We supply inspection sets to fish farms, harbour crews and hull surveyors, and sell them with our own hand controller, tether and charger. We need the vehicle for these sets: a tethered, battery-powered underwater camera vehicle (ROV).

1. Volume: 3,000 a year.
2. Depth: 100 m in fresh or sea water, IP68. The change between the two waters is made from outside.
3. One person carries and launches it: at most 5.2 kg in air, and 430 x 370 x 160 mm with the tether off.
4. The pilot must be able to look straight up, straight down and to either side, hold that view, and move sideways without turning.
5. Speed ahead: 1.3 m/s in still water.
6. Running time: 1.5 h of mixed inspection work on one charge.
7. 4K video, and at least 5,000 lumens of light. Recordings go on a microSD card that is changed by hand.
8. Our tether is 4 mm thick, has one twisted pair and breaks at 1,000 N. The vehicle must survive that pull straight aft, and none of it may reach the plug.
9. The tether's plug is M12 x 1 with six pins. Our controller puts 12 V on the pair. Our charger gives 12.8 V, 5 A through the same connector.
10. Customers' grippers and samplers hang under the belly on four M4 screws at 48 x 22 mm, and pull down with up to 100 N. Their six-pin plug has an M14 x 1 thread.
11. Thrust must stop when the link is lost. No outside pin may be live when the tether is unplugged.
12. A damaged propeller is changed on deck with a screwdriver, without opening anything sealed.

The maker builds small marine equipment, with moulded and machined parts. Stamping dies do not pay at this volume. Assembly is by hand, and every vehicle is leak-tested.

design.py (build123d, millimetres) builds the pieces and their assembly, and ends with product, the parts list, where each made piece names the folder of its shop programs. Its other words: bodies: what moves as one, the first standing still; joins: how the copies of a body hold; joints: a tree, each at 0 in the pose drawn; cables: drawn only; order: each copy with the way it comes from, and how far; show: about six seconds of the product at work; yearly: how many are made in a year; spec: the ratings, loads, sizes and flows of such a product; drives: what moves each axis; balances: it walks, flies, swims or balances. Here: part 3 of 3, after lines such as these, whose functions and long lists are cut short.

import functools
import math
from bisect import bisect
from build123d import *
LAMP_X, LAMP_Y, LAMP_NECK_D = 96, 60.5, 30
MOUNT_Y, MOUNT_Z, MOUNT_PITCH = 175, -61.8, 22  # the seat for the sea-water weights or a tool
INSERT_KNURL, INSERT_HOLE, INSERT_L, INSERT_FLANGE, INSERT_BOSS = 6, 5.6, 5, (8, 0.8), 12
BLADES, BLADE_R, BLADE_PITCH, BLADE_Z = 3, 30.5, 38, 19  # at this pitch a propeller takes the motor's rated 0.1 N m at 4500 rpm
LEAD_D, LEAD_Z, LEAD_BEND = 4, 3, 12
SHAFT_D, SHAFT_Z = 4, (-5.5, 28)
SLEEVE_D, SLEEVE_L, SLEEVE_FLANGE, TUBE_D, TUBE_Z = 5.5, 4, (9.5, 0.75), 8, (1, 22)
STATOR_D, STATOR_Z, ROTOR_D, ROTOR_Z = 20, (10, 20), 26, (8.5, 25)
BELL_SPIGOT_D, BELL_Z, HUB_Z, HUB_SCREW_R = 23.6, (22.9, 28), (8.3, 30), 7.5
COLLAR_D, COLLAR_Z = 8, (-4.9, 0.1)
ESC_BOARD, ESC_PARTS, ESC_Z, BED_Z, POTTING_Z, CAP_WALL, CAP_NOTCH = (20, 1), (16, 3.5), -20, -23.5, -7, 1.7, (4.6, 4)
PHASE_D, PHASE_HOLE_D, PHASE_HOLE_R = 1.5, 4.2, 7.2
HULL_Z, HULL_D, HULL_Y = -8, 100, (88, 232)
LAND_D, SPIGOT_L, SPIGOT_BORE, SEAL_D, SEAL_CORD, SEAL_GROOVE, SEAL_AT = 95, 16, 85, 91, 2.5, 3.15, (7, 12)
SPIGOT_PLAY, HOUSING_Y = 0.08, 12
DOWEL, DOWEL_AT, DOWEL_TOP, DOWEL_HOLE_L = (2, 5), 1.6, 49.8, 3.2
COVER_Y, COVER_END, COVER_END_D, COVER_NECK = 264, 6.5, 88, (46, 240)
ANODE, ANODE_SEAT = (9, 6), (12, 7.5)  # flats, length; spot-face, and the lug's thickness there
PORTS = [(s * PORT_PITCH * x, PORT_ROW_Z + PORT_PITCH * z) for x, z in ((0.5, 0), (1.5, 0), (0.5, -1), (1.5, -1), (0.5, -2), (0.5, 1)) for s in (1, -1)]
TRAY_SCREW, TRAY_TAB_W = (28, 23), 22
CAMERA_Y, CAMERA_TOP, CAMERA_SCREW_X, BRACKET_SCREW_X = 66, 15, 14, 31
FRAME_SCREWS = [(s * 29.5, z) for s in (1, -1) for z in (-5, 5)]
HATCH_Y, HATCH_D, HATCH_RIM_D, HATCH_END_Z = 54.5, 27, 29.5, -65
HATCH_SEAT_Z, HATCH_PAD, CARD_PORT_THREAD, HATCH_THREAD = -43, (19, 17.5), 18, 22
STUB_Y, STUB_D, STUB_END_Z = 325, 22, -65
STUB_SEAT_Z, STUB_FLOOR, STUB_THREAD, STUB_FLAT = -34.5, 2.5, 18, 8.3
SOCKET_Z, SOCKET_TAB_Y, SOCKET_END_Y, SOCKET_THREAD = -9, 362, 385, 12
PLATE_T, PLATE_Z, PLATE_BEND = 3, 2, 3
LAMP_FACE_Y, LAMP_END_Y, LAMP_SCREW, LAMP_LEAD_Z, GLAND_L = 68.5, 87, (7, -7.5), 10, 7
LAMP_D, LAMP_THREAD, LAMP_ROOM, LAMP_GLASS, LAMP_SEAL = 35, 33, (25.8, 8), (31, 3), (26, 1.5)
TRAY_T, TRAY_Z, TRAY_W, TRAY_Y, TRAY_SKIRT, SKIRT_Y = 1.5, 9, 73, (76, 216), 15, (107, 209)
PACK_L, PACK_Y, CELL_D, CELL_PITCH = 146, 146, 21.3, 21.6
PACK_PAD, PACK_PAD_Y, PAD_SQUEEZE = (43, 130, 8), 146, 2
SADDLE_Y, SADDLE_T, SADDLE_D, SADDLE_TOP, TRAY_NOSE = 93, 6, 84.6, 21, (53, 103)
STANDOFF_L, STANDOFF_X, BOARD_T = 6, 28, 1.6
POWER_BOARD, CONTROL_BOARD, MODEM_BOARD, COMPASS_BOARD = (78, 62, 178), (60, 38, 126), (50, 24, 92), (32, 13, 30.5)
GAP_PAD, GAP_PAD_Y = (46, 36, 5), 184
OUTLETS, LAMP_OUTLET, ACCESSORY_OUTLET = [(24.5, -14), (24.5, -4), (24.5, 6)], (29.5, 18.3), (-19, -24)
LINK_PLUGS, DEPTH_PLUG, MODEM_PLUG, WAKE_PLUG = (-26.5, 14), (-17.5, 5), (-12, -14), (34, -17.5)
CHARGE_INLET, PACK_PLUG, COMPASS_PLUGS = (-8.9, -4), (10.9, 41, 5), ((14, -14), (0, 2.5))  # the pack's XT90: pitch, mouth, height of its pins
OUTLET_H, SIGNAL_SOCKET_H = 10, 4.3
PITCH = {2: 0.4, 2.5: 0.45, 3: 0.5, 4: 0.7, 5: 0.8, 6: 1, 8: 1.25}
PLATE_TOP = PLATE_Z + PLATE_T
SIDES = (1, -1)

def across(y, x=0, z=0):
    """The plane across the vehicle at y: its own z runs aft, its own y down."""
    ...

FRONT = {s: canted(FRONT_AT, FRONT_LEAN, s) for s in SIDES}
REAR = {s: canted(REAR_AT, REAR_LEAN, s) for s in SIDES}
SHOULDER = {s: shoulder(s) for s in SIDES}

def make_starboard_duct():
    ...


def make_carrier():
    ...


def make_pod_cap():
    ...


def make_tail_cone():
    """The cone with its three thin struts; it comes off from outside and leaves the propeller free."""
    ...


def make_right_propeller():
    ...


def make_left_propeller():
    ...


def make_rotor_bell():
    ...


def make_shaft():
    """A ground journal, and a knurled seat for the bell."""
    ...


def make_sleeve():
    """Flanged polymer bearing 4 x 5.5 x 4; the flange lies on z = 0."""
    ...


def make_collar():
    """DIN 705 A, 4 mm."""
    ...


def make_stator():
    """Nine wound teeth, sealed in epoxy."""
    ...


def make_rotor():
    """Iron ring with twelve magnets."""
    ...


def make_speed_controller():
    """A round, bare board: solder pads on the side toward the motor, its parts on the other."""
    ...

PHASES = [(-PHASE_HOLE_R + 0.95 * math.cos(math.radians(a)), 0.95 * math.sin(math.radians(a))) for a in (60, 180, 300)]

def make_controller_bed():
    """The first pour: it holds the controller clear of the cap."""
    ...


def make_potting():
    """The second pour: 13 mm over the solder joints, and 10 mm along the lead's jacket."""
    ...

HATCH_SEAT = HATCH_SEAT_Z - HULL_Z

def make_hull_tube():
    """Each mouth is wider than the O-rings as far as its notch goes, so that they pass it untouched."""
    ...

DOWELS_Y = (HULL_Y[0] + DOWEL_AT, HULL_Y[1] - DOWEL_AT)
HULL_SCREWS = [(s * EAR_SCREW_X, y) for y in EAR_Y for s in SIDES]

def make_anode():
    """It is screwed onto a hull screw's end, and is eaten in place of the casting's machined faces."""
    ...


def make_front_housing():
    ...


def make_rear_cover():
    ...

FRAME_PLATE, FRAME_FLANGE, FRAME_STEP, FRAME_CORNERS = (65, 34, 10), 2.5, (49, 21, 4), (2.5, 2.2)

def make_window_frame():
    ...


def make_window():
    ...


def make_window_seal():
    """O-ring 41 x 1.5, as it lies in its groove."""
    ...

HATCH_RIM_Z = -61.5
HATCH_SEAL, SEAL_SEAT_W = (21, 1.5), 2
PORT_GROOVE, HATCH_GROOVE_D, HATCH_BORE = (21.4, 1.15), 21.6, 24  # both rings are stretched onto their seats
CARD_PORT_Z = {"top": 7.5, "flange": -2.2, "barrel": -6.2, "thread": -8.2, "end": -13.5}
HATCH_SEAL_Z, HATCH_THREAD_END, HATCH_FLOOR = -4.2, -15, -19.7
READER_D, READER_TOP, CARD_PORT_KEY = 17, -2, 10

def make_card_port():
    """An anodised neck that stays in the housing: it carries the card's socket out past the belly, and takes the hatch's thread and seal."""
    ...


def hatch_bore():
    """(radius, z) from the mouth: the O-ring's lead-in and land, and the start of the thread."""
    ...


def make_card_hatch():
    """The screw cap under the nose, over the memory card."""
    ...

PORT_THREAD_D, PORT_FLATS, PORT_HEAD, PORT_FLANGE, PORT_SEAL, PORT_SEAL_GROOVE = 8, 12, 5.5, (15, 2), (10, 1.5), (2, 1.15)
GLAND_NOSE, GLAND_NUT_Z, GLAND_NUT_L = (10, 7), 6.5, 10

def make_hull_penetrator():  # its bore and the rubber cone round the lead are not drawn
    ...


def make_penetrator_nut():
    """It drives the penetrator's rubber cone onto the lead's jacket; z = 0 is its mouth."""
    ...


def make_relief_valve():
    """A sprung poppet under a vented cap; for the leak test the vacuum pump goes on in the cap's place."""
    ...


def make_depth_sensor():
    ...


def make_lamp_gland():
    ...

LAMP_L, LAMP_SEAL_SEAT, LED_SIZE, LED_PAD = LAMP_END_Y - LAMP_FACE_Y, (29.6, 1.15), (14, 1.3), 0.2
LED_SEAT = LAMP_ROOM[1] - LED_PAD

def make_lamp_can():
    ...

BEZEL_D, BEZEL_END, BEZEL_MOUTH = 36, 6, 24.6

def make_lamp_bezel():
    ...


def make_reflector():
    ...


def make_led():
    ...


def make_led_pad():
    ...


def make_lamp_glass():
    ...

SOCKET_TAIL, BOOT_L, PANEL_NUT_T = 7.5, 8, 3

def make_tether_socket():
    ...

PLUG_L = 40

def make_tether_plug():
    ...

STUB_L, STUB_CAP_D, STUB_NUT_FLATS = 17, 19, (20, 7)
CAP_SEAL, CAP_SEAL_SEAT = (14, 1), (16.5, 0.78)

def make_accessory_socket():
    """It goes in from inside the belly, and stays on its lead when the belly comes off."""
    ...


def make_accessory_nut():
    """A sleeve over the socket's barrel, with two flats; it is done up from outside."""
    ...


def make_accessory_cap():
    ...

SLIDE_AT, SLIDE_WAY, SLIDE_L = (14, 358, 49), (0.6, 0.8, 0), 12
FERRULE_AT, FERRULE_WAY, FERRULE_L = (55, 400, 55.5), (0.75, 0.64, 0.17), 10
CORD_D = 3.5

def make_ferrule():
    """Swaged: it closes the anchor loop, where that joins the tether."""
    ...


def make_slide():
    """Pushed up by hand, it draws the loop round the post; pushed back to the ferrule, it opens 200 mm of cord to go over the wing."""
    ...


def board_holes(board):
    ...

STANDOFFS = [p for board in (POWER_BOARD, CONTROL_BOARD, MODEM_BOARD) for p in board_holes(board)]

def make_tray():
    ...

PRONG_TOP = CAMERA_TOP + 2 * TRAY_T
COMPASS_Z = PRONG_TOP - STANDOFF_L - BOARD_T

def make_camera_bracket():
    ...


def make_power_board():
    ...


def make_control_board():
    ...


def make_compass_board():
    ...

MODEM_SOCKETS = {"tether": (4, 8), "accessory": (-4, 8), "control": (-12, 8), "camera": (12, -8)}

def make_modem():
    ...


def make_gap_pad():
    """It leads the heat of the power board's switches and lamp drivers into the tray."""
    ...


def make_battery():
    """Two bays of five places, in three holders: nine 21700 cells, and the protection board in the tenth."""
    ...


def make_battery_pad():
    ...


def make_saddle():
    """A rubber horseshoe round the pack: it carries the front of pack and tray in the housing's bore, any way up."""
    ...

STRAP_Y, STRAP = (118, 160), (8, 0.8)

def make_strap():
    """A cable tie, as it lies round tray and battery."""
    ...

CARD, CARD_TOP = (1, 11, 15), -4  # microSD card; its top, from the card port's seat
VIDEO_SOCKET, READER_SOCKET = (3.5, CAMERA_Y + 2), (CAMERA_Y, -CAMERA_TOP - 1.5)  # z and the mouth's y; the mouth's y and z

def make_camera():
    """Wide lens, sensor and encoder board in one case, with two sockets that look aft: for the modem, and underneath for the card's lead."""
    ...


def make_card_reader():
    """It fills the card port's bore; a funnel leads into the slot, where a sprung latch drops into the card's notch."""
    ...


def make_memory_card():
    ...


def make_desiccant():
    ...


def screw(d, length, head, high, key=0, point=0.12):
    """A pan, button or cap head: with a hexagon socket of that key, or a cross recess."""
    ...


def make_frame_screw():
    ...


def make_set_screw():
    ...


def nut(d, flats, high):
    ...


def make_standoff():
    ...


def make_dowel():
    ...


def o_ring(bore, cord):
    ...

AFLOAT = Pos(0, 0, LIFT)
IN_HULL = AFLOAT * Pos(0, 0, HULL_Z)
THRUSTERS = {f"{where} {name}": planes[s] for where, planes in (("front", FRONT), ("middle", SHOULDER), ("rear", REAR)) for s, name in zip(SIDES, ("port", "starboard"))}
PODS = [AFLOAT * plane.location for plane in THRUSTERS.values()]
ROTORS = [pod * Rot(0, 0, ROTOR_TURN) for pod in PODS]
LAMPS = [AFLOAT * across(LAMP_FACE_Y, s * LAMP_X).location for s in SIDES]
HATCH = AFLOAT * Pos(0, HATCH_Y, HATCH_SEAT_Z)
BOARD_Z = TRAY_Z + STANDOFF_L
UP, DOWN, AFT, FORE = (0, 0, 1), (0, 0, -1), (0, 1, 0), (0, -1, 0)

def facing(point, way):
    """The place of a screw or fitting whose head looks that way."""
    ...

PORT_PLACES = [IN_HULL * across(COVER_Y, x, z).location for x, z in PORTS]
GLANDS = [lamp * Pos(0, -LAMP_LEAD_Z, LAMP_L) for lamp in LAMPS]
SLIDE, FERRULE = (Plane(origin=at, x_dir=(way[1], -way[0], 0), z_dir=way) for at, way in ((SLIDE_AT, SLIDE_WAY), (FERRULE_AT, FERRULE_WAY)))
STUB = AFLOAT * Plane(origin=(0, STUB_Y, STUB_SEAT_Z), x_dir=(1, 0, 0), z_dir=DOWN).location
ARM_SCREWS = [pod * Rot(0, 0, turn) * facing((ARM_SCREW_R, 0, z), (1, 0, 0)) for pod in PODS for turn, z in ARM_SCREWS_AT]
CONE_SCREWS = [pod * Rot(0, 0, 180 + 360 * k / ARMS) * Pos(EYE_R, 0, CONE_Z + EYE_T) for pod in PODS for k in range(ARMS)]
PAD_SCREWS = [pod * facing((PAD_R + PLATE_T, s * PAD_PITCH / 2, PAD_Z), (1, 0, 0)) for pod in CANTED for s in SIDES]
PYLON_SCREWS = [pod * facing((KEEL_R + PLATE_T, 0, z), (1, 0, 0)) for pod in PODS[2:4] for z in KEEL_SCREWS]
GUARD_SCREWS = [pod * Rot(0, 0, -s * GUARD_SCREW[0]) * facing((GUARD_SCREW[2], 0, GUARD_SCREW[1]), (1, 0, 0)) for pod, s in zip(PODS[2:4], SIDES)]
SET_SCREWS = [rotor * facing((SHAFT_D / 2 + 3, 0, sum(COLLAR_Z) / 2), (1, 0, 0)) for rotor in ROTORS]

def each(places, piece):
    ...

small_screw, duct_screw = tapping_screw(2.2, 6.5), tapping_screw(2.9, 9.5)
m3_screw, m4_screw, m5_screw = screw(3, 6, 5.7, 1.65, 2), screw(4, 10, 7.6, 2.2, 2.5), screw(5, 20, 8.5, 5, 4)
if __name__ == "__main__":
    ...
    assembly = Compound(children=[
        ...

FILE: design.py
        PODS[3] * make_starboard_duct(),  # Starboard middle duct-1
        *each(PAD_SCREWS + PYLON_SCREWS, duct_screw),  # Duct screw
        *each(GUARD_SCREWS, screw(2, 3, 4, 1.6)),  # Guard screw, nylon patch
        *each(PODS, make_tail_cone()),  # Tail cone
        *each(CONE_SCREWS, small_screw),  # Cone screw
        *each(PODS, make_carrier()),  # Motor carrier
        *each(ARM_SCREWS, small_screw),  # Arm screw
        *each([pod * facing((0, 0, z), way) for pod in PODS for z, way in zip(TUBE_Z, (DOWN, UP))], make_sleeve()),  # Sleeve bearing
        *each(PODS, make_stator()),  # Motor stator
        *each(ROTORS, make_rotor()),  # Motor rotor
        *each(ROTORS, make_rotor_bell()),  # Rotor bell
        *each(ROTORS, make_shaft()),  # Propeller shaft
        *each(ROTORS, make_collar()),  # Shaft collar
        *each(SET_SCREWS, make_set_screw()),  # Collar screw, thread lock
        *each(ROTORS[::2], make_right_propeller()),  # Right-hand propeller
        *each(ROTORS[1::2], make_left_propeller()),  # Left-hand propeller
        *each([rotor * Pos(s * HUB_SCREW_R, 0, HUB_Z[1]) for rotor in ROTORS for s in SIDES], screw(2, 6, 4, 1.6)),  # Hub screw, thread lock
        *each(PODS, make_speed_controller()),  # Speed controller
        *each(PODS, make_pod_cap()),  # Pod cap
        *each(PODS, make_controller_bed()),  # Controller bed
        *each(PODS, make_potting()),  # Controller potting
        IN_HULL * make_hull_tube(),  # Hull tube-1
        IN_HULL * make_front_housing(),  # Front housing-1
        IN_HULL * make_rear_cover(),  # Rear cover-1
        *each([IN_HULL * Pos(0, y, DOWEL_TOP - DOWEL[1]) for y in DOWELS_Y], make_dowel()),  # Hull dowel
        *each([IN_HULL * across(y + way * at).location for y, way in zip(HULL_Y, SIDES) for at in SEAL_AT], o_ring(SEAL_D, SEAL_CORD)),  # Hull O-ring
        *each([AFLOAT * Pos(x, y, PLATE_TOP) for x, y in HULL_SCREWS], screw(4, 16, 7.6, 2.2, 2.5)),  # Hull screw, thread lock
        *each([AFLOAT * Pos(x, y, PLATE_Z - ANODE_SEAT[1] - ANODE[1]) for x, y in HULL_SCREWS], make_anode()),  # Hull anode
        IN_HULL * make_window(),  # Window-1
        IN_HULL * make_window_seal(),  # Window O-ring-1
        IN_HULL * make_window_frame(),  # Window frame-1
        *each([IN_HULL * facing((x, HOUSING_Y - FRAME_FLANGE, z), FORE) for x, z in FRAME_SCREWS], make_frame_screw()),  # Window screw, thread lock
        HATCH * make_card_port(),  # Card port-1
        HATCH * Pos(0, 0, -PORT_GROOVE[1] / 2) * o_ring(PORT_GROOVE[0], HATCH_SEAL[1]),  # Card port O-ring-1
        HATCH * make_card_reader(),  # Card reader-1
        HATCH * Pos(0, 0, CARD_TOP) * make_memory_card(),  # Memory card-1
        HATCH * make_card_hatch(),  # Card hatch-1
        HATCH * Pos(0, 0, HATCH_SEAL_Z) * o_ring(HATCH_GROOVE_D, HATCH_SEAL[1]),  # Hatch O-ring-1
        HATCH * Pos(0, 0, HATCH_RIM_Z - HATCH_SEAT_Z) * o_ring(HATCH_RIM_D - 3.5, 1.5),  # Hatch bumper ring-1
        *each(PORT_PLACES[:10], make_hull_penetrator()),  # Hull penetrator
        *each([place * Pos(0, 0, GLAND_NUT_Z) for place in PORT_PLACES[:10]], make_penetrator_nut()),  # Penetrator nut
        PORT_PLACES[10] * make_relief_valve(),  # Relief valve-1

        PORT_PLACES[11] * make_depth_sensor(),  # Depth sensor-1
        *each([place * Pos(0, 0, PORT_SEAL_GROOVE[1] / 2) for place in PORT_PLACES], o_ring(*PORT_SEAL)),  # Port O-ring
        IN_HULL * make_tray(),  # Tray-1
        *each([IN_HULL * facing((s * TRAY_SCREW[0], TRAY_Y[1] - TRAY_T, TRAY_SCREW[1]), FORE) for s in SIDES], m3_screw),  # Tray screw, thread lock
        *each([IN_HULL * Pos(x, y, TRAY_Z) for x, y in STANDOFFS] + [IN_HULL * facing((x, y, PRONG_TOP), DOWN) for x, y in board_holes(COMPASS_BOARD)], make_standoff()),  # Standoff
        IN_HULL * Pos(0, GAP_PAD_Y, TRAY_Z + TRAY_T) * make_gap_pad(),  # Gap pad-1
        IN_HULL * Pos(0, POWER_BOARD[2], BOARD_Z) * make_power_board(),  # Power board-1
        IN_HULL * Pos(0, CONTROL_BOARD[2], BOARD_Z) * make_control_board(),  # Control board-1
        IN_HULL * Pos(0, MODEM_BOARD[2], BOARD_Z) * make_modem(),  # Tether modem-1
        IN_HULL * Pos(0, COMPASS_BOARD[2], COMPASS_Z) * make_compass_board(),  # Compass board-1
        *each([IN_HULL * Pos(x, y, BOARD_Z + BOARD_T) for x, y in STANDOFFS] + [IN_HULL * facing((x, y, COMPASS_Z), DOWN) for x, y in board_holes(COMPASS_BOARD)], m3_screw),  # Board screw, thread lock
        IN_HULL * Pos(0, PACK_PAD_Y, TRAY_Z) * make_battery_pad(),  # Battery pad-1
        IN_HULL * Pos(0, PACK_Y, 0) * make_battery(),  # Battery-1
        IN_HULL * Plane.XZ.offset(-SADDLE_Y - SADDLE_T).location * make_saddle(),  # Battery saddle-1
        *each([IN_HULL * Pos(0, y, 0) for y in STRAP_Y], make_strap()),  # Battery strap
        IN_HULL * Pos(0, HATCH_Y - 2, PRONG_TOP) * make_desiccant(),  # Desiccant-1
        IN_HULL * make_camera(),  # Camera-1
        IN_HULL * across(CAMERA_Y).location * make_camera_bracket(),  # Camera bracket-1
        *each([IN_HULL * facing((s * x, CAMERA_Y + TRAY_T, 0), AFT) for x in (CAMERA_SCREW_X, BRACKET_SCREW_X) for s in SIDES], m3_screw),  # Camera screw, nylon patch
        *each(LAMPS, make_lamp_can()),  # Lamp can
        *each(LAMPS, make_led_pad()),  # Thermal pad
        *each(LAMPS, make_led()),  # Lamp LED
        *each(LAMPS, make_reflector()),  # Lamp reflector
        *each([lamp * Pos(0, 0, 0.57) for lamp in LAMPS], o_ring(*LAMP_SEAL)),  # Lamp O-ring
        *each(LAMPS, make_lamp_glass()),  # Lamp glass
        *each(LAMPS, make_lamp_bezel()),  # Lamp bezel
        *each(GLANDS, make_lamp_gland()),  # Lamp penetrator
        *each([place * Pos(0, 0, 0.39) for place in GLANDS], o_ring(6, 1)),  # Penetrator O-ring
        *each([lamp * Pos(s * LAMP_SCREW[0], -LAMP_SCREW[1], LAMP_L + PLATE_T) for lamp in LAMPS for s in SIDES], screw(3, 8, 5.7, 1.65, 2)),  # Lamp screw, thread lock
        AFLOAT * across(SOCKET_TAB_Y, 0, SOCKET_Z).location * make_tether_socket(),  # Tether socket-1
        AFLOAT * across(SOCKET_TAB_Y - PLATE_T - PANEL_NUT_T, 0, SOCKET_Z).location * nut(SOCKET_THREAD, 15, PANEL_NUT_T),  # Tether socket nut-1
        AFLOAT * across(SOCKET_END_Y - 9, 0, SOCKET_Z).location * make_tether_plug(),  # Tether plug-1
        AFLOAT * SLIDE.location * make_slide(),  # Tether slide-1
        AFLOAT * FERRULE.location * make_ferrule(),  # Tether ferrule-1
        STUB * make_accessory_socket(),  # Accessory socket-1
        STUB * make_accessory_nut(),  # Accessory socket nut-1
        STUB * Pos(0, 0, STUB_L + CAP_SEAL_SEAT[1] / 2) * o_ring(*CAP_SEAL),  # Cap O-ring-1
        STUB * make_accessory_cap(),  # Accessory cap-1
    ])


def made(folder, material, finish, **more):
    return {"folder": folder, "material": material, "finish": finish, **more}


def bought(name, material, finish, grams, **more):
    return {"bought": name, "material": material, "finish": finish, "grams": grams, **more}


def a4(size):
    return {"bought": size, "material": "stainless steel 316", "finish": "stainless steel"}


def seal(size, compound="NBR"):
    return {"bought": f"ORING {size}", "material": f"rubber {compound}", "finish": "black rubber"}


def thread(male, d, pitch, start, end):
    return {"male": male, "d": d, "pitch": pitch, "from": list(start), "to": list(end)}


def copies(name, first, last=None):
    return [f"{name}-{k}" for k in range(first, (last or first) + 1)]


def put(names, way=None, travel=30):
    step = {"put": [names] if isinstance(names, str) else names}
    return step if way is None else {**step, "from": list(way), "travel": travel}


def poured(name):
    return {"put": [name], "in_place": "poured"}


def spot(place, *point):
    return [round(v, 2) for v in (place * Pos(*point)).position]


def heading(place, *way):
    return [round(v, 4) for v in (place * Pos(*way)).position - place.position]


def propeller_of(k):
    return f"{('Left', 'Right')[k % 2]}-hand propeller-{(k + 1) // 2}"


def rotor_of(k):
    return [f"{name}-{k}" for name in ("Propeller shaft", "Rotor bell", "Motor rotor", "Shaft collar", "Collar screw, thread lock")] + [propeller_of(k), *copies("Hub screw, thread lock", 2 * k - 1, 2 * k)]


DUCTS = ["Canted duct-1", "Canted duct-2", "Port middle duct-1", "Starboard middle duct-1", "Canted duct-3", "Canted duct-4"]


def thruster_steps(k):
    """The stator's three wires and the lead are soldered to the controller, and that is set in its bed, before the cap is glued on."""
    pod = PODS[k - 1]
    outlet, inlet = heading(pod, *UP), heading(pod, *DOWN)
    rotor = [put(f"Rotor bell-{k}"), put(f"Propeller shaft-{k}", inlet, 8), put(f"Motor rotor-{k}", inlet, 32), put(propeller_of(k), outlet, 25), put(copies("Hub screw, thread lock", 2 * k - 1, 2 * k), outlet, 10)]
    cap = [put(f"Pod cap-{k}"), poured(f"Controller bed-{k}"), put(f"Speed controller-{k}", outlet, 28)]
    motor = [put(f"Motor carrier-{k}"), put(f"Sleeve bearing-{2 * k - 1}", inlet, 20), put(f"Motor stator-{k}", outlet, 18), put(f"Sleeve bearing-{2 * k}", outlet, 8), put(f"@rotor {k}", outlet, 40),
             put(f"Shaft collar-{k}", inlet, 16), put(f"Collar screw, thread lock-{k}", heading(ROTORS[k - 1], 1, 0, 0), 12), put(f"@cap {k}", inlet, 10), poured(f"Controller potting-{k}")]
    thruster = [put(DUCTS[k - 1]), put(f"@motor {k}", inlet, 36)]
    thruster += [put(f"Arm screw-{n}", heading(ARM_SCREWS[n - 1], *UP), 24) for n in range(3 * k - 2, 3 * k + 1)]
    thruster += [put(f"Tail cone-{k}", outlet, 12), put(copies("Cone screw", 3 * k - 2, 3 * k), outlet, 12)]
    if k in (3, 4):
        thruster.append(put(f"Guard screw, nylon patch-{k - 2}", heading(GUARD_SCREWS[k - 3], *UP), 6))
    return [{"group": f"{name} {k}", "steps": steps} for name, steps in (("rotor", rotor), ("cap", cap), ("motor", motor), ("thruster", thruster))]


def fit_thruster(k, first_screw, travel):
    return [put(f"@thruster {k}", heading(PODS[k - 1], -1, 0, 0), travel), put(copies("Duct screw", first_screw, first_screw + 1), heading(PODS[k - 1], 1, 0, 0), 12)]


def lamp_steps(k):
    inside = [put(f"{name}-{k}", FORE, 16) for name in ("Thermal pad", "Lamp LED", "Lamp reflector", "Lamp O-ring", "Lamp glass", "Lamp bezel")]
    return {"group": f"lamp {k}", "steps": [put(f"Lamp can-{k}"), put(f"Penetrator O-ring-{k}", AFT, 5), put(f"Lamp penetrator-{k}", AFT, 10), *inside]}


# The rear cover goes onto the frame plate first, with both its sides in reach. Each lead passes its nut and its penetrator with its contacts crimped on; they snap into their keyed plug inside,
# and the nuts are done up from the middle outward. The middle thrusters and the accessory socket hang on their leads until their turn.
# The card reader's lead is plugged into the camera outside the housing, and the pack into the power board before that is set down.
# When tube and front end are on, a vacuum drawn through the relief valve proves every seal. The hull's dowels and wet screws are set in sealant.
ORDER = [
    *(step for k in range(1, 7) for step in thruster_steps(k)),
    lamp_steps(1), lamp_steps(2),
    {"group": "compass", "steps": [put("Camera bracket-1"), put(copies("Standoff", 11, 12), UP, 12), put("Compass board-1", DOWN, 4), put(copies("Board screw, thread lock", 11, 12), DOWN, 10), put("Desiccant-1", UP, 10)]},
    {"group": "camera", "steps": [put("Camera-1"), {"put": ["@compass"], "path": [[0, 0, 7], [0, 45, 0]]}, put(copies("Camera screw, nylon patch", 1, 2), AFT, 10)]},
    {"group": "card port", "steps": [put("Card port-1"), put("Card port O-ring-1", UP, 10), put("Hatch O-ring-1", DOWN, 12)]},
    {"group": "front end", "steps": [put("Front housing-1"), put("Hull dowel-1", UP, 8), put("Window O-ring-1", FORE, 10), put("Window-1", FORE, 10), put("Window frame-1", FORE, 10), put(copies("Window screw, thread lock", 1, 4), FORE, 10),
                                     put("@card port", DOWN, 22), put("Card reader-1", DOWN, 14), put("@camera", AFT, 95), put(copies("Camera screw, nylon patch", 3, 4), AFT, 50),
                                     put("Memory card-1", DOWN, 12), put("Card hatch-1", DOWN, 20), put(copies("Hull O-ring", 1, 2), AFT, 20)]},
    {"group": "tray", "steps": [put("Tray-1"), put(copies("Standoff", 1, 10), DOWN, 12), put("Gap pad-1", UP, 10), put("Battery pad-1", DOWN, 20)]},
    {"group": "rear end", "steps": [put("Rear cover-1"), put("Hull dowel-2", UP, 8), put(copies("Hull O-ring", 3, 4), FORE, 20), put(copies("Port O-ring", 1, 12), AFT, 5),
                                    put(copies("Hull penetrator", 1, 10), AFT, 12), put(["Relief valve-1", "Depth sensor-1"], AFT, 12)]},
    {"group": "belly", "steps": [put("Lower shell-1"), put(copies("Mount insert", 1, 4), UP, 15), put(copies("Trim weight", 1, 2), UP, 50), put(copies("Weight screw", 1, 4), UP, 20),
                                 put(["Lower buoyancy foam-1", "Tail buoyancy foam-1"], UP, 70), put("Accessory socket-1", UP, 40), put("Accessory socket nut-1", DOWN, 28)]},
    put("Frame plate-1"), put(["@lamp 1", "@lamp 2"], FORE, 30), put(copies("Lamp screw, thread lock", 1, 4), AFT, 12),
    *fit_thruster(1, 1, 60), *fit_thruster(2, 3, 60), *fit_thruster(5, 5, 60), *fit_thruster(6, 7, 60),
    put("Tether socket-1", AFT, 20), put("Tether socket nut-1", FORE, 16),
    put("@rear end", DOWN, 70), put(copies("Hull screw, thread lock", 3, 4), UP, 20),
    *(put([f"Penetrator nut-{n}" for n in ports], AFT, 8) for ports in ((1, 2), (5, 6), (9, 10), (3, 4, 7, 8))),
    put("@tray", FORE, 10), put(copies("Tray screw, thread lock", 1, 2), FORE, 10),
    {"put": ["Battery-1"], "path": [[0, -10, 0], [0, 0, -50]]}, {"put": copies("Battery strap", 1, 2), "in_place": "tied"}, put("Battery saddle-1", FORE, 30),
    {"put": ["Power board-1"], "path": [[0, 0, 3], [0, -22, 0], [0, 0, 25]]}, put(["Control board-1", "Tether modem-1"], UP), put(copies("Board screw, thread lock", 1, 10), UP, 10),
    put("Hull tube-1", FORE, 165), put("@front end", FORE, 60), put(copies("Hull screw, thread lock", 1, 2), UP, 20), put(copies("Hull anode", 1, 4), DOWN, 8),
    put("Tail beam-1", UP, 30), put(copies("Beam screw, thread lock", 1, 2), AFT, 22), put("Upper buoyancy foam-1", UP, 60),
    put("Nose fairing-1", FORE, 80), put(copies("Nose screw", 1, 2), AFT, 12), put("Upper shell-1", UP, 80),
    *fit_thruster(3, 9, 25), *fit_thruster(4, 11, 25),
    put("Tail wing-1", UP, 40), put(copies("Wing screw, thread lock", 1, 2), DOWN, 24),
    put("@belly", DOWN, 80), put(copies("Shell screw", 1, 8), DOWN, 70), put(copies("Trim weight", 3, 4), DOWN, 12), put(copies("Mount screw, nylon patch", 1, 4), DOWN, 14),
    put("Hatch bumper ring-1", DOWN, 8), put("Cap O-ring-1", DOWN, 12), put("Accessory cap-1", DOWN, 14), put("Tether plug-1", AFT, 14), put("Tether slide-1", SLIDE_WAY, 15), put("Tether ferrule-1", FERRULE_WAY, 15),
]

GREY, BLACK, ANODISED, BRIGHT = "#6a7085 paint", "black plastic", "black anodised", "aluminium"

# Cables. A point is (x, y, z, and the direction there); the port side's are mirrored to starboard.
PORT_MOUTH, PORT_INSIDE = COVER_Y + PORT_HEAD + GLAND_NOSE[1], COVER_Y - COVER_END
PLUG_Z, SIGNAL_Z = BOARD_Z + BOARD_T + OUTLET_H, BOARD_Z + BOARD_T + SIGNAL_SOCKET_H


def cable(d, finish, points, place=AFLOAT, side=1):
    return {"d": d, "finish": finish, "through": [["frame", spot(place, side * x, y, z), heading(place, side * u, v, w)] for x, y, z, u, v, w in points]}


def out_of_pod(plane, reach):
    """Up out of the potting, and along the wide arm."""
    rise = [(*plane.from_local_coords((PHASE_HOLE_R, 0, z)), *plane.z_dir) for z in (ESC_Z, LEAD_Z - LEAD_BEND)]
    return rise + [(*plane.from_local_coords((x, 0, LEAD_Z)), *plane.x_dir) for x in (PHASE_HOLE_R + LEAD_BEND, reach)]


def through_sleeve(plane, long, way):
    return [(*plane.from_local_coords((-(CORD_D / 2 + 0.1) * way, 0, z)), *plane.z_dir * way) for z in (0, long)[::way]]


def into_port(n):
    return [(PORTS[n][0], y, PORTS[n][1] + HULL_Z, *FORE) for y in (PORT_MOUTH + 7.5, PORT_MOUTH)]


def out_of_port(n, dx=0, dz=0):
    return [(PORTS[n][0] + dx, PORT_INSIDE, PORTS[n][1] + dz, *FORE)]


def into_plug(outlet, high, top=PLUG_Z, board=POWER_BOARD, turn=0):
    """Forward at that height, turned outboard by so many degrees, and down into a plug."""
    (x, y), r, u, v = outlet, high - top, math.sin(math.radians(turn)), -math.cos(math.radians(turn))
    return [(x - r * u, board[2] + y - r * v, high, u, v, 0), (x, board[2] + y, top, *DOWN)]


def into_modem(socket, high):
    return into_plug(MODEM_SOCKETS[socket], high, SIGNAL_Z, MODEM_BOARD)


def service_loop(x, y, r, low, high, first=0, quarters=4):
    """Clockwise from the first angle: slack that lets two groups be parted while still wired."""
    turns = [math.radians(first - 90 * k) for k in range(quarters + 1)]
    return [(x + r * math.cos(t), y + r * math.sin(t), low + (high - low) * k / quarters, math.sin(t), -math.cos(t), 2 * (high - low) / (quarters * math.pi * r)) for k, t in enumerate(turns)]


FRONT_LEAD = out_of_pod(FRONT[1], 33) + [(86, 127, -19.3, -1, 0.05, 0.25), (66, 133, -13.4, -0.8, 0.55, 0.22), (52.6, 158, -10.8, *AFT), (52.6, 190, -10.8, *AFT), (52.4, 232, -15, *AFT), (52.4, 248, -15, *AFT), (46, 287, -12.5, -0.55, 0.83, -0.08), (24.5, 299, -16, -1, 0, -0.2)] + into_port(4)
MIDDLE_LEAD = out_of_pod(SHOULDER[1], 48) + [(70, 214, -10, -0.72, 0.62, -0.3), (56.8, 238, -15, *AFT), (56.8, 260, -15, *AFT), (53.5, 283, -18.5, -0.2, 0.93, -0.3), (40, 297, -21.5, -1, 0, -0.05)] + into_port(6)
REAR_LEAD = out_of_pod(REAR[1], 33) + [(33, 312.5, -11.5, -0.9, -0.3, -0.3), (17, 303, -27.5, -0.5, -0.5, -0.7)] + into_port(8)
LAMP_LEAD = [(LAMP_X, LAMP_END_Y + 6, LAMP_LEAD_Z, *AFT), (LAMP_X - 10, LAMP_END_Y + 16, 9, -1, 0, -0.1), (70, 104, 8, -1, 0.15, 0), (52.5, 124, 7.5, *AFT), (52.5, 250, 7.5, *AFT), (46.5, 270, 7.3, -0.2, 0.97, -0.1),
             (45, 285, 1, -0.1, 0.9, -0.4), (36, 293.5, -2.5, -1, 0, -0.2)] + into_port(2)
DRY_LEADS = [
    out_of_port(4) + [(13.2, 238, 1, 0.1, -0.45, 0.9), (13, 216, 35.5, -0.05, -0.85, 0.5), (10.5, 188, 41, *FORE)] + into_plug(OUTLETS[0], 37, turn=50),
    out_of_port(6) + [(22, 240, 1, -0.3, -0.45, 0.85), (16.5, 216, 34, -0.05, -0.85, 0.5), (14.3, 196, 38.5, 0, -1, 0)] + into_plug(OUTLETS[1], 37, turn=45),
    out_of_port(8) + [(13, 236, -14, 0.15, -0.35, 0.92), (19, 216.5, 29.8, 0.1, -0.7, 0.7)] + into_plug(OUTLETS[2], 37, turn=25),
]
DRY_LAMP_LEAD = out_of_port(2) + [(22, 240, 13, -0.15, -0.8, 0.55), (22.3, 217, 29.5, 0.1, -0.8, 0.55)] + into_plug(LAMP_OUTLET, 34, turn=40)
CAMERA_LEAD = [(MODEM_SOCKETS["camera"][0], MODEM_BOARD[2] + MODEM_SOCKETS["camera"][1], SIGNAL_Z, *UP), (MODEM_SOCKETS["camera"][0], 75, 30, *FORE), *service_loop(0, 56, 14, 30, 26, 0, 6)[:-1],
               (-14, 56, 26, *AFT), (-7, 72, 22.5, 0.45, 0.5, -0.7), (0, 72.7, 8.5, 0.1, 0, -1), (0, VIDEO_SOCKET[1], VIDEO_SOCKET[0], *FORE)]
COMPASS_SOCKET = (COMPASS_PLUGS[1][0], COMPASS_BOARD[2] + COMPASS_PLUGS[1][1], COMPASS_Z + BOARD_T + SIGNAL_SOCKET_H)
COMPASS_LEAD = [(COMPASS_PLUGS[0][0], CONTROL_BOARD[2] + COMPASS_PLUGS[0][1], SIGNAL_Z, *UP), (11, 116, 25.6, -0.6, 0.8, 0), *service_loop(18, 128, 12, 25.6, 31, 180, 6), (22, 70, 23, *FORE), (22, 43, 21, *FORE),
                (12, COMPASS_SOCKET[1], 21, -1, 0, 0), (4.7, COMPASS_SOCKET[1], 21, -1, 0, 0), (*COMPASS_SOCKET, *DOWN)]
READER_FOLDS = [(69, -25, -22.6), (30, -22.6, -20.2), (69, -20.2, READER_SOCKET[1])]  # y, and the heights before and after
READER_LEAD = [(0, HATCH_Y, HATCH_SEAT + READER_TOP, *UP), (0, HATCH_Y, -27.5, *UP), (0, HATCH_Y + 2.5, -25, *AFT),
               *(p for (y, low, high), way in zip(READER_FOLDS, (1, -1, 1)) for p in ((0, y, low, 0, way, 0), (0, y + way * (high - low) / 2, (low + high) / 2, *UP), (0, y, high, 0, -way, 0))), (0, *READER_SOCKET, *FORE)]
PACK_PLUG_AT = (PACK_PLUG[0] / 2, POWER_BOARD[2] + PACK_PLUG[1], BOARD_Z + BOARD_T + PACK_PLUG[2])
PACK_LEAD = [(2.6, PACK_Y + PACK_L / 2, -8, *AFT), (2.6, 235, -8, *AFT), (2.6, 250, 7, *UP), (PACK_PLUG_AT[0], 235, PACK_PLUG_AT[2], *FORE), (*PACK_PLUG_AT, *FORE)]
TETHER_END = SOCKET_END_Y - 9 + PLUG_L

# Supply rails
#   Pack: 10.8 V from nine 21700 cells (3S3P) with protection board and thermistor: 45 A lasting, 80 A for 2 s, and it trips at 100 A. 12 AWG leads and an XT90 (90 A) to the power board.
#   Main rail: two 50 A fuses side by side, then the shunt. With every motor at its peak and the lamps on, 77 A flow; when the shunt has read over 45 A for 1 s, the control board turns all throttles down together.
#   Charging: 12.8 V, 5 A through two pins a pole of the tether's socket to the power board's charge inlet, whose diode, behind a 7 A fuse, keeps those pins dead.
#   Thrust rail: the main rail behind the MOSFETs that the pilot's motor lock or a lost link opens; six outlets, each with its own 12 A fuse.
#   Each thruster: 6.5 A at full throttle, which its controller governs to 4500 rpm, and 11.7 A at most while it reverses. Its lead of 5 x 0.35 mm2 (two cores a pole, and throttle) runs unbroken
#     from a six-way plug (8 A a pin) on the power board to the sensorless controller potted in its pod; no brake, no encoder.
#   Each lamp: a 4 A fuse and a 2.8 A constant-current driver on the main rail, and a lead of 2 x 0.35 mm2. Water cools them: in air they are kept dimmed.
#   Accessory socket: the thrust rail behind a 2 A fuse, so that it is dead while the motors are locked, and a data pair from the modem.
#   5 V, 2 A from the power board's converter, which has a 2 A fuse of its own ahead of the main fuses: control board, tether modem and camera outlive a fault on the main rail.
#   3.3 V from the control board: gyro, depth sensor, and the compass in the nose, whose reading is corrected by the shunt's.
#   Tether: one twisted pair to the modem, which links to the control board and to the camera. The hand controller lays 12 V on the pair, and that switches the 5 V on: unplugged, no pin is live.
CABLES = [
    *(cable(d, "black rubber", lead, side=s) for d, lead in ((LEAD_D, FRONT_LEAD), (LEAD_D, MIDDLE_LEAD), (LEAD_D, REAR_LEAD), (3, LAMP_LEAD)) for s in SIDES),
    *(cable(3.4, "red plastic", lead, IN_HULL, s) for lead in DRY_LEADS for s in SIDES),
    *(cable(2.4, "red plastic", DRY_LAMP_LEAD, IN_HULL, s) for s in SIDES),
    *(cable(PHASE_D, "black rubber", [(x, y, z, *UP) for z in (ESC_Z, STATOR_Z[0] - 1.8)], pod) for pod in PODS for x, y in PHASES),
    *(cable(1, colour, [(x, -LAMP_LEAD_Z, LAMP_L - GLAND_L, *DOWN), (x, -LED_SIZE[0] / 2, LED_SEAT - 0.8, 0, 1, -0.3)], lamp) for lamp in LAMPS for x, colour in ((0.6, "red plastic"), (-0.6, BLACK))),
    cable(4, "black rubber", [(0, SOCKET_TAB_Y - SOCKET_TAIL - BOOT_L, SOCKET_Z, *FORE), (7, 315, -6, 0.2, -1, 0.12)] + into_port(0)),
    cable(3.5, "black rubber", [(0, STUB_Y, STUB_SEAT_Z + SOCKET_TAIL + BOOT_L, *UP), *service_loop(-20.5, 313.5, 11.5, -7.5, -2, -90, 3)] + into_port(1)),
    cable(1.5, "blue plastic", out_of_port(0, -1, 1) + [(8, 245, 17, 0, -0.35, 0.95), (5, 230, 35, -0.25, -0.85, 0.45), (2, 205, 42, *FORE), (3, 135, 38, 0, -1, -0.1)] + into_modem("tether", 31), IN_HULL),
    cable(1, "yellow plastic", out_of_port(0, 1, 1) + [(10, 245, 17, 0, -0.35, 0.95), (7.5, 230, 35, -0.2, -0.85, 0.45), (6, 205, 42, *FORE), (8, 170, 40, 0.25, -1, -0.15), (20, 157.5, 33, 1, -0.1, -0.45)]
          + into_plug(WAKE_PLUG, 28, SIGNAL_Z, turn=100)[1:], IN_HULL),
    cable(2.2, "red plastic", out_of_port(0, 0, -1) + [(10, 243, 16, 0.05, -0.3, 0.95), (7, 231, 31.5, -0.4, -0.85, 0.3), (-6, 200, 34, -0.25, -1, 0)] + into_plug(CHARGE_INLET, 34), IN_HULL),
    cable(1.5, "red plastic", out_of_port(1, -1) + [(-10, 243, 17, 0, -0.35, 0.95), (-8.5, 229, 34, 0.15, -0.85, 0.45), (-7, 205, 42, *FORE), (-8, 178, 41, -0.15, -1, -0.05)] + into_plug(ACCESSORY_OUTLET, 36, turn=-30), IN_HULL),
    cable(1.5, "blue plastic", out_of_port(1, 1, 1) + [(-8, 245, 17, 0, -0.35, 0.95), (-4, 230, 34, 0.25, -0.85, 0.45), (-2, 205, 42, *FORE), (-3, 135, 38, 0, -1, -0.1)] + into_modem("accessory", 31), IN_HULL),
    cable(1.5, "white plastic", out_of_port(11) + [(-6, 234, 34.5, 0.1, -0.88, 0.45), (-4.5, 205, 42, *FORE), (-5.5, 165, 40, -0.1, -1, -0.15)] + into_plug(DEPTH_PLUG, 29, SIGNAL_Z, CONTROL_BOARD), IN_HULL),
    *(cable(4.5, colour, PACK_LEAD, IN_HULL, s) for s, colour in zip(SIDES, ("red rubber", "black rubber"))),
    cable(1.5, "white plastic", [(0, POWER_BOARD[2] + LINK_PLUGS[0], SIGNAL_Z, *UP), (0, (POWER_BOARD[2] + CONTROL_BOARD[2] + sum(LINK_PLUGS)) / 2, SIGNAL_Z + 6, *FORE), (0, CONTROL_BOARD[2] + LINK_PLUGS[1], SIGNAL_Z, *DOWN)], IN_HULL),
    cable(1.5, "white plastic", [(MODEM_PLUG[0], CONTROL_BOARD[2] + MODEM_PLUG[1], SIGNAL_Z, *UP)] + into_modem("control", SIGNAL_Z + 6), IN_HULL),
    *(cable(1.5, "white plastic", lead, IN_HULL) for lead in (CAMERA_LEAD, COMPASS_LEAD)),  # long enough to be plugged in with the front end 120 mm off the tube
    cable(0.3, "white plastic", READER_LEAD, IN_HULL),  # it reaches the camera outside the housing, and folds under it
    # The bight behind the tail is long enough to stay slack whichever way the tether pulls
    cable(4, "#d6dc3c rubber", [(0, TETHER_END, SOCKET_Z, *AFT), (-8, 475, -21, -0.2, 1, -0.2), (-5, 511, -5, 0.5, 0.1, 0.85), (17, 482, 19, 0.45, -0.85, 0.35), (43, 434, 37, 0.5, -0.75, 0.45),
                                (66, 412, 58, 0.75, -0.15, 0.65), (83, 416, 73, 0.7, 0.3, 0.63), (109, 425, 96, 0.78, 0.26, 0.57), (151, 435, 115, 0.9, 0.2, 0.4)]),
    # The anchor loop is spliced onto the tether, and leaves the length to the plug slack; the splice is not drawn
    cable(CORD_D, "#d6dc3c rubber", [(*FERRULE.from_local_coords((CORD_D / 2, 0, FERRULE_L + 5)), *-FERRULE.z_dir), *through_sleeve(FERRULE, FERRULE_L, -1), *through_sleeve(SLIDE, SLIDE_L, -1), (12.8, 335, 48.5, 0.08, -1, 0), (0, 318.7, 48.5, -1, 0, 0), (-12.8, 335, 48.5, *AFT), (0, 352, 49, 0.95, 0.3, 0),
                                     *through_sleeve(SLIDE, SLIDE_L, 1), *through_sleeve(FERRULE, FERRULE_L, 1)]),
]

NYLON, BAR, CASTING, SHEET, STAINLESS = "PA6-GF30", "aluminium 6061-T6", "aluminium A356", "aluminium 5052-H32", "stainless steel 316"
MOTOR = "flooded brushless outrunner motor 2010, 10.8 V 70 W, sensorless"
PORT_THREAD = [thread(True, PORT_THREAD_D, PITCH[PORT_THREAD_D], (0, 0, 0), (0, 0, -COVER_END))]
AXES = list(THRUSTERS)


def thrust(seconds, turns):
    return {"move": {axis: 360 * n for axis, n in zip(AXES, turns)}, "seconds": seconds, "steady": True}


product = {
    "name": "Underwater ROV with six thrusters",
    "yearly": 3000,
    "balances": True,
    "pieces": {
        "Frame plate": made("frame_plate", SHEET, ANODISED),
        "Upper shell": made("upper_shell", "PC-ABS", GREY),
        "Lower shell": made("lower_shell", "PC-ABS", GREY),
        "Nose fairing": made("nose_fairing", "PC-ABS", GREY),
        "Tail wing": made("tail_wing", CASTING, GREY),
        "Tail beam": made("tail_beam", CASTING, "black paint"),
        "Upper buoyancy foam": made("upper_foam", "foam", BLACK),
        "Lower buoyancy foam": made("lower_foam", "foam", BLACK),
        "Tail buoyancy foam": made("tail_foam", "foam", BLACK),
        "Battery saddle": made("battery_saddle", "rubber EPDM", "black rubber"),
        "Trim weight": made("trim_weight", STAINLESS, "stainless steel"),
        "Canted duct": made("canted_duct", NYLON, GREY),
        "Port middle duct": made("port_duct", NYLON, GREY),
        "Starboard middle duct": made("starboard_duct", NYLON, GREY),
        "Tail cone": made("tail_cone", NYLON, BLACK),
        "Motor carrier": made("motor_carrier", NYLON, BLACK),
        "Pod cap": made("pod_cap", NYLON, BLACK),
        "Right-hand propeller": made("right_propeller", NYLON, BLACK),
        "Left-hand propeller": made("left_propeller", NYLON, BLACK),
        "Rotor bell": made("rotor_bell", BAR, ANODISED),
        "Propeller shaft": made("propeller_shaft", STAINLESS, "stainless steel"),
        "Hull tube": made("hull_tube", BAR, ANODISED),
        "Front housing": made("front_housing", CASTING, "black paint", threads=[thread(False, CARD_PORT_THREAD, 1, (0, HATCH_Y, HATCH_SEAT), (0, HATCH_Y, HATCH_SEAT + 8))]),
        "Rear cover": made("rear_cover", CASTING, "black paint"),
        "Window frame": made("window_frame", BAR, ANODISED),
        "Card port": made("card_port", BAR, BRIGHT, threads=[thread(True, CARD_PORT_THREAD, 1, (0, 0, 2), (0, 0, CARD_PORT_Z["top"])), thread(True, HATCH_THREAD, 1, (0, 0, CARD_PORT_Z["thread"]), (0, 0, CARD_PORT_Z["end"]))]),
        "Card hatch": made("card_hatch", BAR, BRIGHT, threads=[thread(False, HATCH_THREAD, 1, (0, 0, hatch_bore()[-1][1]), (0, 0, HATCH_THREAD_END))]),
        "Tray": made("tray", SHEET, BRIGHT),
        "Camera bracket": made("camera_bracket", SHEET, BRIGHT),
        "Power board": made("power_board", "FR4", "green plastic"),
        "Control board": made("control_board", "FR4", "green plastic"),
        "Compass board": made("compass_board", "FR4", "green plastic"),
        "Lamp can": made("lamp_can", BAR, ANODISED, threads=[thread(True, LAMP_THREAD, 1, (0, 0, 0), (0, 0, 5))]),
        "Lamp bezel": made("lamp_bezel", BAR, ANODISED, threads=[thread(False, LAMP_THREAD, 1, (0, 0, 0), (0, 0, BEZEL_END))]),
        "Lamp reflector": made("lamp_reflector", BAR, "polished aluminium"),
        "Accessory cap": made("accessory_cap", BAR, ANODISED),
        "Motor stator": bought(MOTOR, "electrical steel M270-35A", BLACK, 24),
        "Motor rotor": bought(MOTOR, "stainless steel 430", "blackened steel", 19),
        "Speed controller": bought("round brushless speed controller board 3S 15 A, reversible, with speed governor and current limit, 20 across", "FR4", "green plastic", 2.5),
        "Controller bed": bought("two-part epoxy potting compound", "epoxy", BLACK, 1.7),
        "Controller potting": bought("two-part epoxy potting compound", "epoxy", BLACK, 8.3),
        "Sleeve bearing": bought("flanged polymer sleeve bearing 4 x 5.5 x 4", "acetal (POM)", "white plastic", 0.1),
        "Shaft collar": bought("shaft collar DIN 705 A 4", STAINLESS, "stainless steel", 1.4, threads=[thread(False, 2.5, PITCH[2.5], (COLLAR_D / 2, 0, sum(COLLAR_Z) / 2), (SHAFT_D / 2, 0, sum(COLLAR_Z) / 2))]),
        "Window": bought("toughened glass pane 52 x 28 x 5", "glass", "clear", 18),
        "Window O-ring": bought("O-ring 41 x 1.5", "rubber NBR", "black rubber", 0.3),
        "Lamp glass": bought("toughened glass disc 31 x 3", "glass", "clear", 5.7),
        "Lamp LED": bought("COB LED 8.6 V 24 W 3000 lm", "aluminium 6061-T6", "yellow plastic", 1),
        "Thermal pad": bought("self-adhesive thermal pad 14 x 0.2", "silicone", "white plastic", 0.1),
        "Gap pad": bought("thermal gap pad 46 x 36 x 5", "silicone", "blue plastic", 16),
        "Battery pad": bought("self-adhesive foam pad 43 x 130 x 8", "foam", "black rubber", 5),
        "Tether ferrule": bought("swaged oval ferrule for 3.5 mm cord, sleeved", "aluminium 5052-H32", "#d6dc3c plastic", 1),
        "Tether slide": bought("friction slide for a doubled 3.5 mm cord", "aluminium 5052-H32", BRIGHT, 1),
        "Camera": bought("4K camera module 5 V 3 W, 166 degree lens, with encoder", "ABS", BLACK, 62, threads=[thread(False, 3, PITCH[3], (s * CAMERA_SCREW_X, CAMERA_Y, 0), (s * CAMERA_SCREW_X, CAMERA_Y - 6, 0)) for s in SIDES]),
        "Card reader": bought("round panel socket for a microSD card, with 120 mm of flat lead", "ABS", BLACK, 3),
        "Memory card": bought("microSD card", "ABS", BLACK, 0.3),
        "Tether modem": bought("two-wire Ethernet modem module 5 V 2 W", "FR4", "blue plastic", 12),
        "Battery": bought("lithium-ion battery pack 10.8 V 14.4 Ah 156 Wh of high-drain cells, 45 A lasting and 80 A for 2 s, with protection board, thermistor and XT90 plug", "ABS", "blue plastic", 690),
        "Battery strap": bought("cable tie 8 x 300", "PA6", BLACK, 2, flexible=True),
        "Desiccant": bought("self-adhesive silica gel sachet 5 g", "fabric", "white plastic", 5),
        "Hull penetrator": bought("compression cable penetrator M8, 30 bar, with the rubber cone for its lead of 3 to 4 mm", BAR, ANODISED, 3.6,
                                  threads=[*PORT_THREAD, thread(True, GLAND_NOSE[0], 1, (0, 0, PORT_HEAD), (0, 0, PORT_HEAD + GLAND_NOSE[1]))]),
        "Penetrator nut": bought("cap nut M10 x 1 of a compression cable penetrator", BAR, ANODISED, 1.4, threads=[thread(False, GLAND_NOSE[0], 1, (0, 0, 0), (0, 0, PORT_HEAD + GLAND_NOSE[1] - GLAND_NUT_Z))]),
        "Hull anode": bought("sacrificial aluminium-indium anode, hexagon 9 x 6, tapped M4", "aluminium", BRIGHT, 0.9, threads=[thread(False, 4, PITCH[4], (0, 0, 0), (0, 0, ANODE[1]))]),
        "Relief valve": bought("pressure relief valve M8 with vacuum test port, opens at 0.5 bar", BAR, ANODISED, 4, threads=PORT_THREAD),
        "Depth sensor": bought("depth and temperature sensor 30 bar 3.3 V, M8", BAR, ANODISED, 3, threads=PORT_THREAD),
        "Lamp penetrator": bought("compression cable penetrator M6 for 3 mm cable", BAR, ANODISED, 1.4, threads=[thread(True, 6, PITCH[6], (0, 0, 0), (0, 0, -GLAND_L))]),
        "Tether socket": bought("overmoulded underwater panel socket M12, 6 pins, on a moulded lead", BAR, BRIGHT, 10,
                                threads=[thread(True, SOCKET_THREAD, 1, (0, 0, 0), (0, 0, -SOCKET_TAIL)), thread(True, 12, 1, (0, 0, SOCKET_END_Y - SOCKET_TAB_Y - 9), (0, 0, SOCKET_END_Y - SOCKET_TAB_Y))]),
        "Tether plug": bought("overmoulded underwater plug M12, 6 pins", "TPU", BLACK, 12, threads=[thread(False, 12, 1, (0, 0, 0), (0, 0, 9))]),
        "Accessory socket": bought("overmoulded underwater panel socket M18, rear-mounted, 6 pins, on a moulded lead", BAR, ANODISED, 16,
                                   threads=[thread(True, STUB_THREAD, 1, (0, 0, -STUB_FLOOR), (0, 0, STUB_L)), thread(True, 14, 1, (0, 0, STUB_L), (0, 0, STUB_L + 8))]),
        "Shell screw": a4("TAPPING 3.5x16"), "Nose screw": a4("TAPPING 2.9x9.5"), "Duct screw": a4("TAPPING 2.9x9.5"), "Cone screw": a4("TAPPING 2.2x6.5"),

        "Arm screw": a4("TAPPING 2.2x6.5"), "Wing screw, thread lock": a4("ISO4762 M5x20"), "Beam screw, thread lock": a4("ISO4762 M5x20"), "Hull screw, thread lock": a4("ISO7380 M4x16"),
        "Collar screw, thread lock": a4("ISO4026 M2.5x3"), "Hub screw, thread lock": a4("ISO7045 M2x6"), "Guard screw, nylon patch": a4("ISO7045 M2x3"), "Weight screw": a4("TAPPING 4.2x13"), "Window screw, thread lock": a4("ISO10642 M2x6"), "Lamp screw, thread lock": a4("ISO7380 M3x8"),
        "Tray screw, thread lock": a4("ISO7380 M3x6"), "Board screw, thread lock": a4("ISO7380 M3x6"), "Camera screw, nylon patch": a4("ISO7380 M3x6"), "Standoff": a4(f"STANDOFF M3x{STANDOFF_L}"),
        "Mount screw, nylon patch": a4("ISO7380 M4x10"), "Hull dowel": a4("ISO2338 2x5"),
        "Mount insert": bought(f"flanged heat-set insert M4, knurl {INSERT_KNURL} for a hole of {INSERT_HOLE}", STAINLESS, "stainless steel", 0.8, threads=[thread(False, 4, PITCH[4], (0, 0, -INSERT_L), (0, 0, INSERT_FLANGE[1]))]),
        "Tether socket nut": bought("panel nut M12 x 1", BAR, ANODISED, 0.7, threads=[thread(False, SOCKET_THREAD, 1, (0, 0, 0), (0, 0, PANEL_NUT_T))]),
        "Accessory socket nut": bought("sleeve nut M18 x 1 of a panel socket", BAR, ANODISED, 5, threads=[thread(False, STUB_THREAD, 1, (0, 0, 0), (0, 0, STUB_L - 0.3))]),
        "Hull O-ring": seal("91x2.5", "FKM"), "Hatch O-ring": seal("21x1.5"), "Hatch bumper ring": seal("26x1.5"), "Lamp O-ring": seal("26x1.5", "FKM"), "Port O-ring": seal("10x1.5"), "Penetrator O-ring": seal("6x1"),
        "Cap O-ring": seal("14x1"), "Card port O-ring": seal("21x1.5"),
    },
    "bodies": {"frame": ["Frame plate-1"], **{f"{axis} rotor": rotor_of(k) for k, axis in enumerate(AXES, 1)}},
    "joins": [
        *([f"{name}-{k}", f"Rotor bell-{k}", join] for name, join in (("Propeller shaft", "press"), ("Motor rotor", "glue")) for k in range(1, 7)),
        *([f"Sleeve bearing-{n}", f"Motor carrier-{(n + 1) // 2}", "press"] for n in range(1, 13)),
        *([f"{name}-{k}", f"Motor carrier-{k}", "glue"] for name in ("Motor stator", "Pod cap") for k in range(1, 7)),
        *([f"{epoxy}-{k}", f"{name}-{k}", "glue"] for epoxy in ("Controller bed", "Controller potting") for name in ("Pod cap", "Speed controller") for k in range(1, 7)),
        *([insert, "Lower shell-1", "press"] for insert in copies("Mount insert", 1, 4)),  # set hot
        ["Hull dowel-1", "Front housing-1", "press"], ["Hull dowel-2", "Rear cover-1", "press"],
        ["Card reader-1", "Card port-1", "glue"], ["Card port-1", "Front housing-1", "glue"],  # thread lock, so that the hatch comes off and the port stays
        *([f"Thermal pad-{k}", f"{name}-{k}", "glue"] for name in ("Lamp can", "Lamp LED") for k in (1, 2)),
        *([f"Standoff-{n}", "Tray-1" if n <= len(STANDOFFS) else "Camera bracket-1", "press"] for n in range(1, 13)),  # self-clinching; the clinch groove is not drawn
        *([strap, other, "tie"] for strap in copies("Battery strap", 1, 2) for other in ("Tray-1", "Battery-1")),
        ["Desiccant-1", "Camera bracket-1", "glue"], ["Battery pad-1", "Tray-1", "glue"], ["Battery saddle-1", "Battery-1", "glue"], ["Gap pad-1", "Tray-1", "glue"], ["Memory card-1", "Card reader-1", "snap"],
    ],
    "joints": [{"name": axis, "type": "hinge", "on": "frame", "moves": f"{axis} rotor", "at": spot(pod, 0, 0, BLADE_Z), "axis": heading(pod, *UP)} for axis, pod in zip(AXES, PODS)],
    "drives": [{"joint": axis, "by": [f"Motor stator-{k}", f"Motor rotor-{k}"], "rated": 0.1, "peak": 0.18, "speed": 27000} for k, axis in enumerate(AXES, 1)],
    "cables": CABLES,
    "order": ORDER,
    "show": [
        {"light": True, "seconds": 0.5},
        thrust(1.5, (-3, 3, 0, 0, -3, 3)),  # dive
        thrust(1.5, (-4, 4, -4, 4, -4, 4)),  # run ahead, holding depth
        thrust(1.2, (-4, 4, -7, 1, -4, 4)),  # turn on the spot
        thrust(1.3, (-7, 1, -7, 1, -7, 1)),  # roll
    ],
    "spec": {"size": [331, None, 143], "grams": 4600, "depth_m": 100, "volts": 10.8, "ip": 68, "run_hours": 1.5,
             "loads": [{"on": "Tail wing-1", "newtons": 1000, "way": list(AFT), "at": spot(AFLOAT, 0, 321.5, 48.5)},
                       {"on": "Lower shell-1", "newtons": 100, "way": list(DOWN), "at": spot(AFLOAT, 0, MOUNT_Y, MOUNT_Z)}]},
}
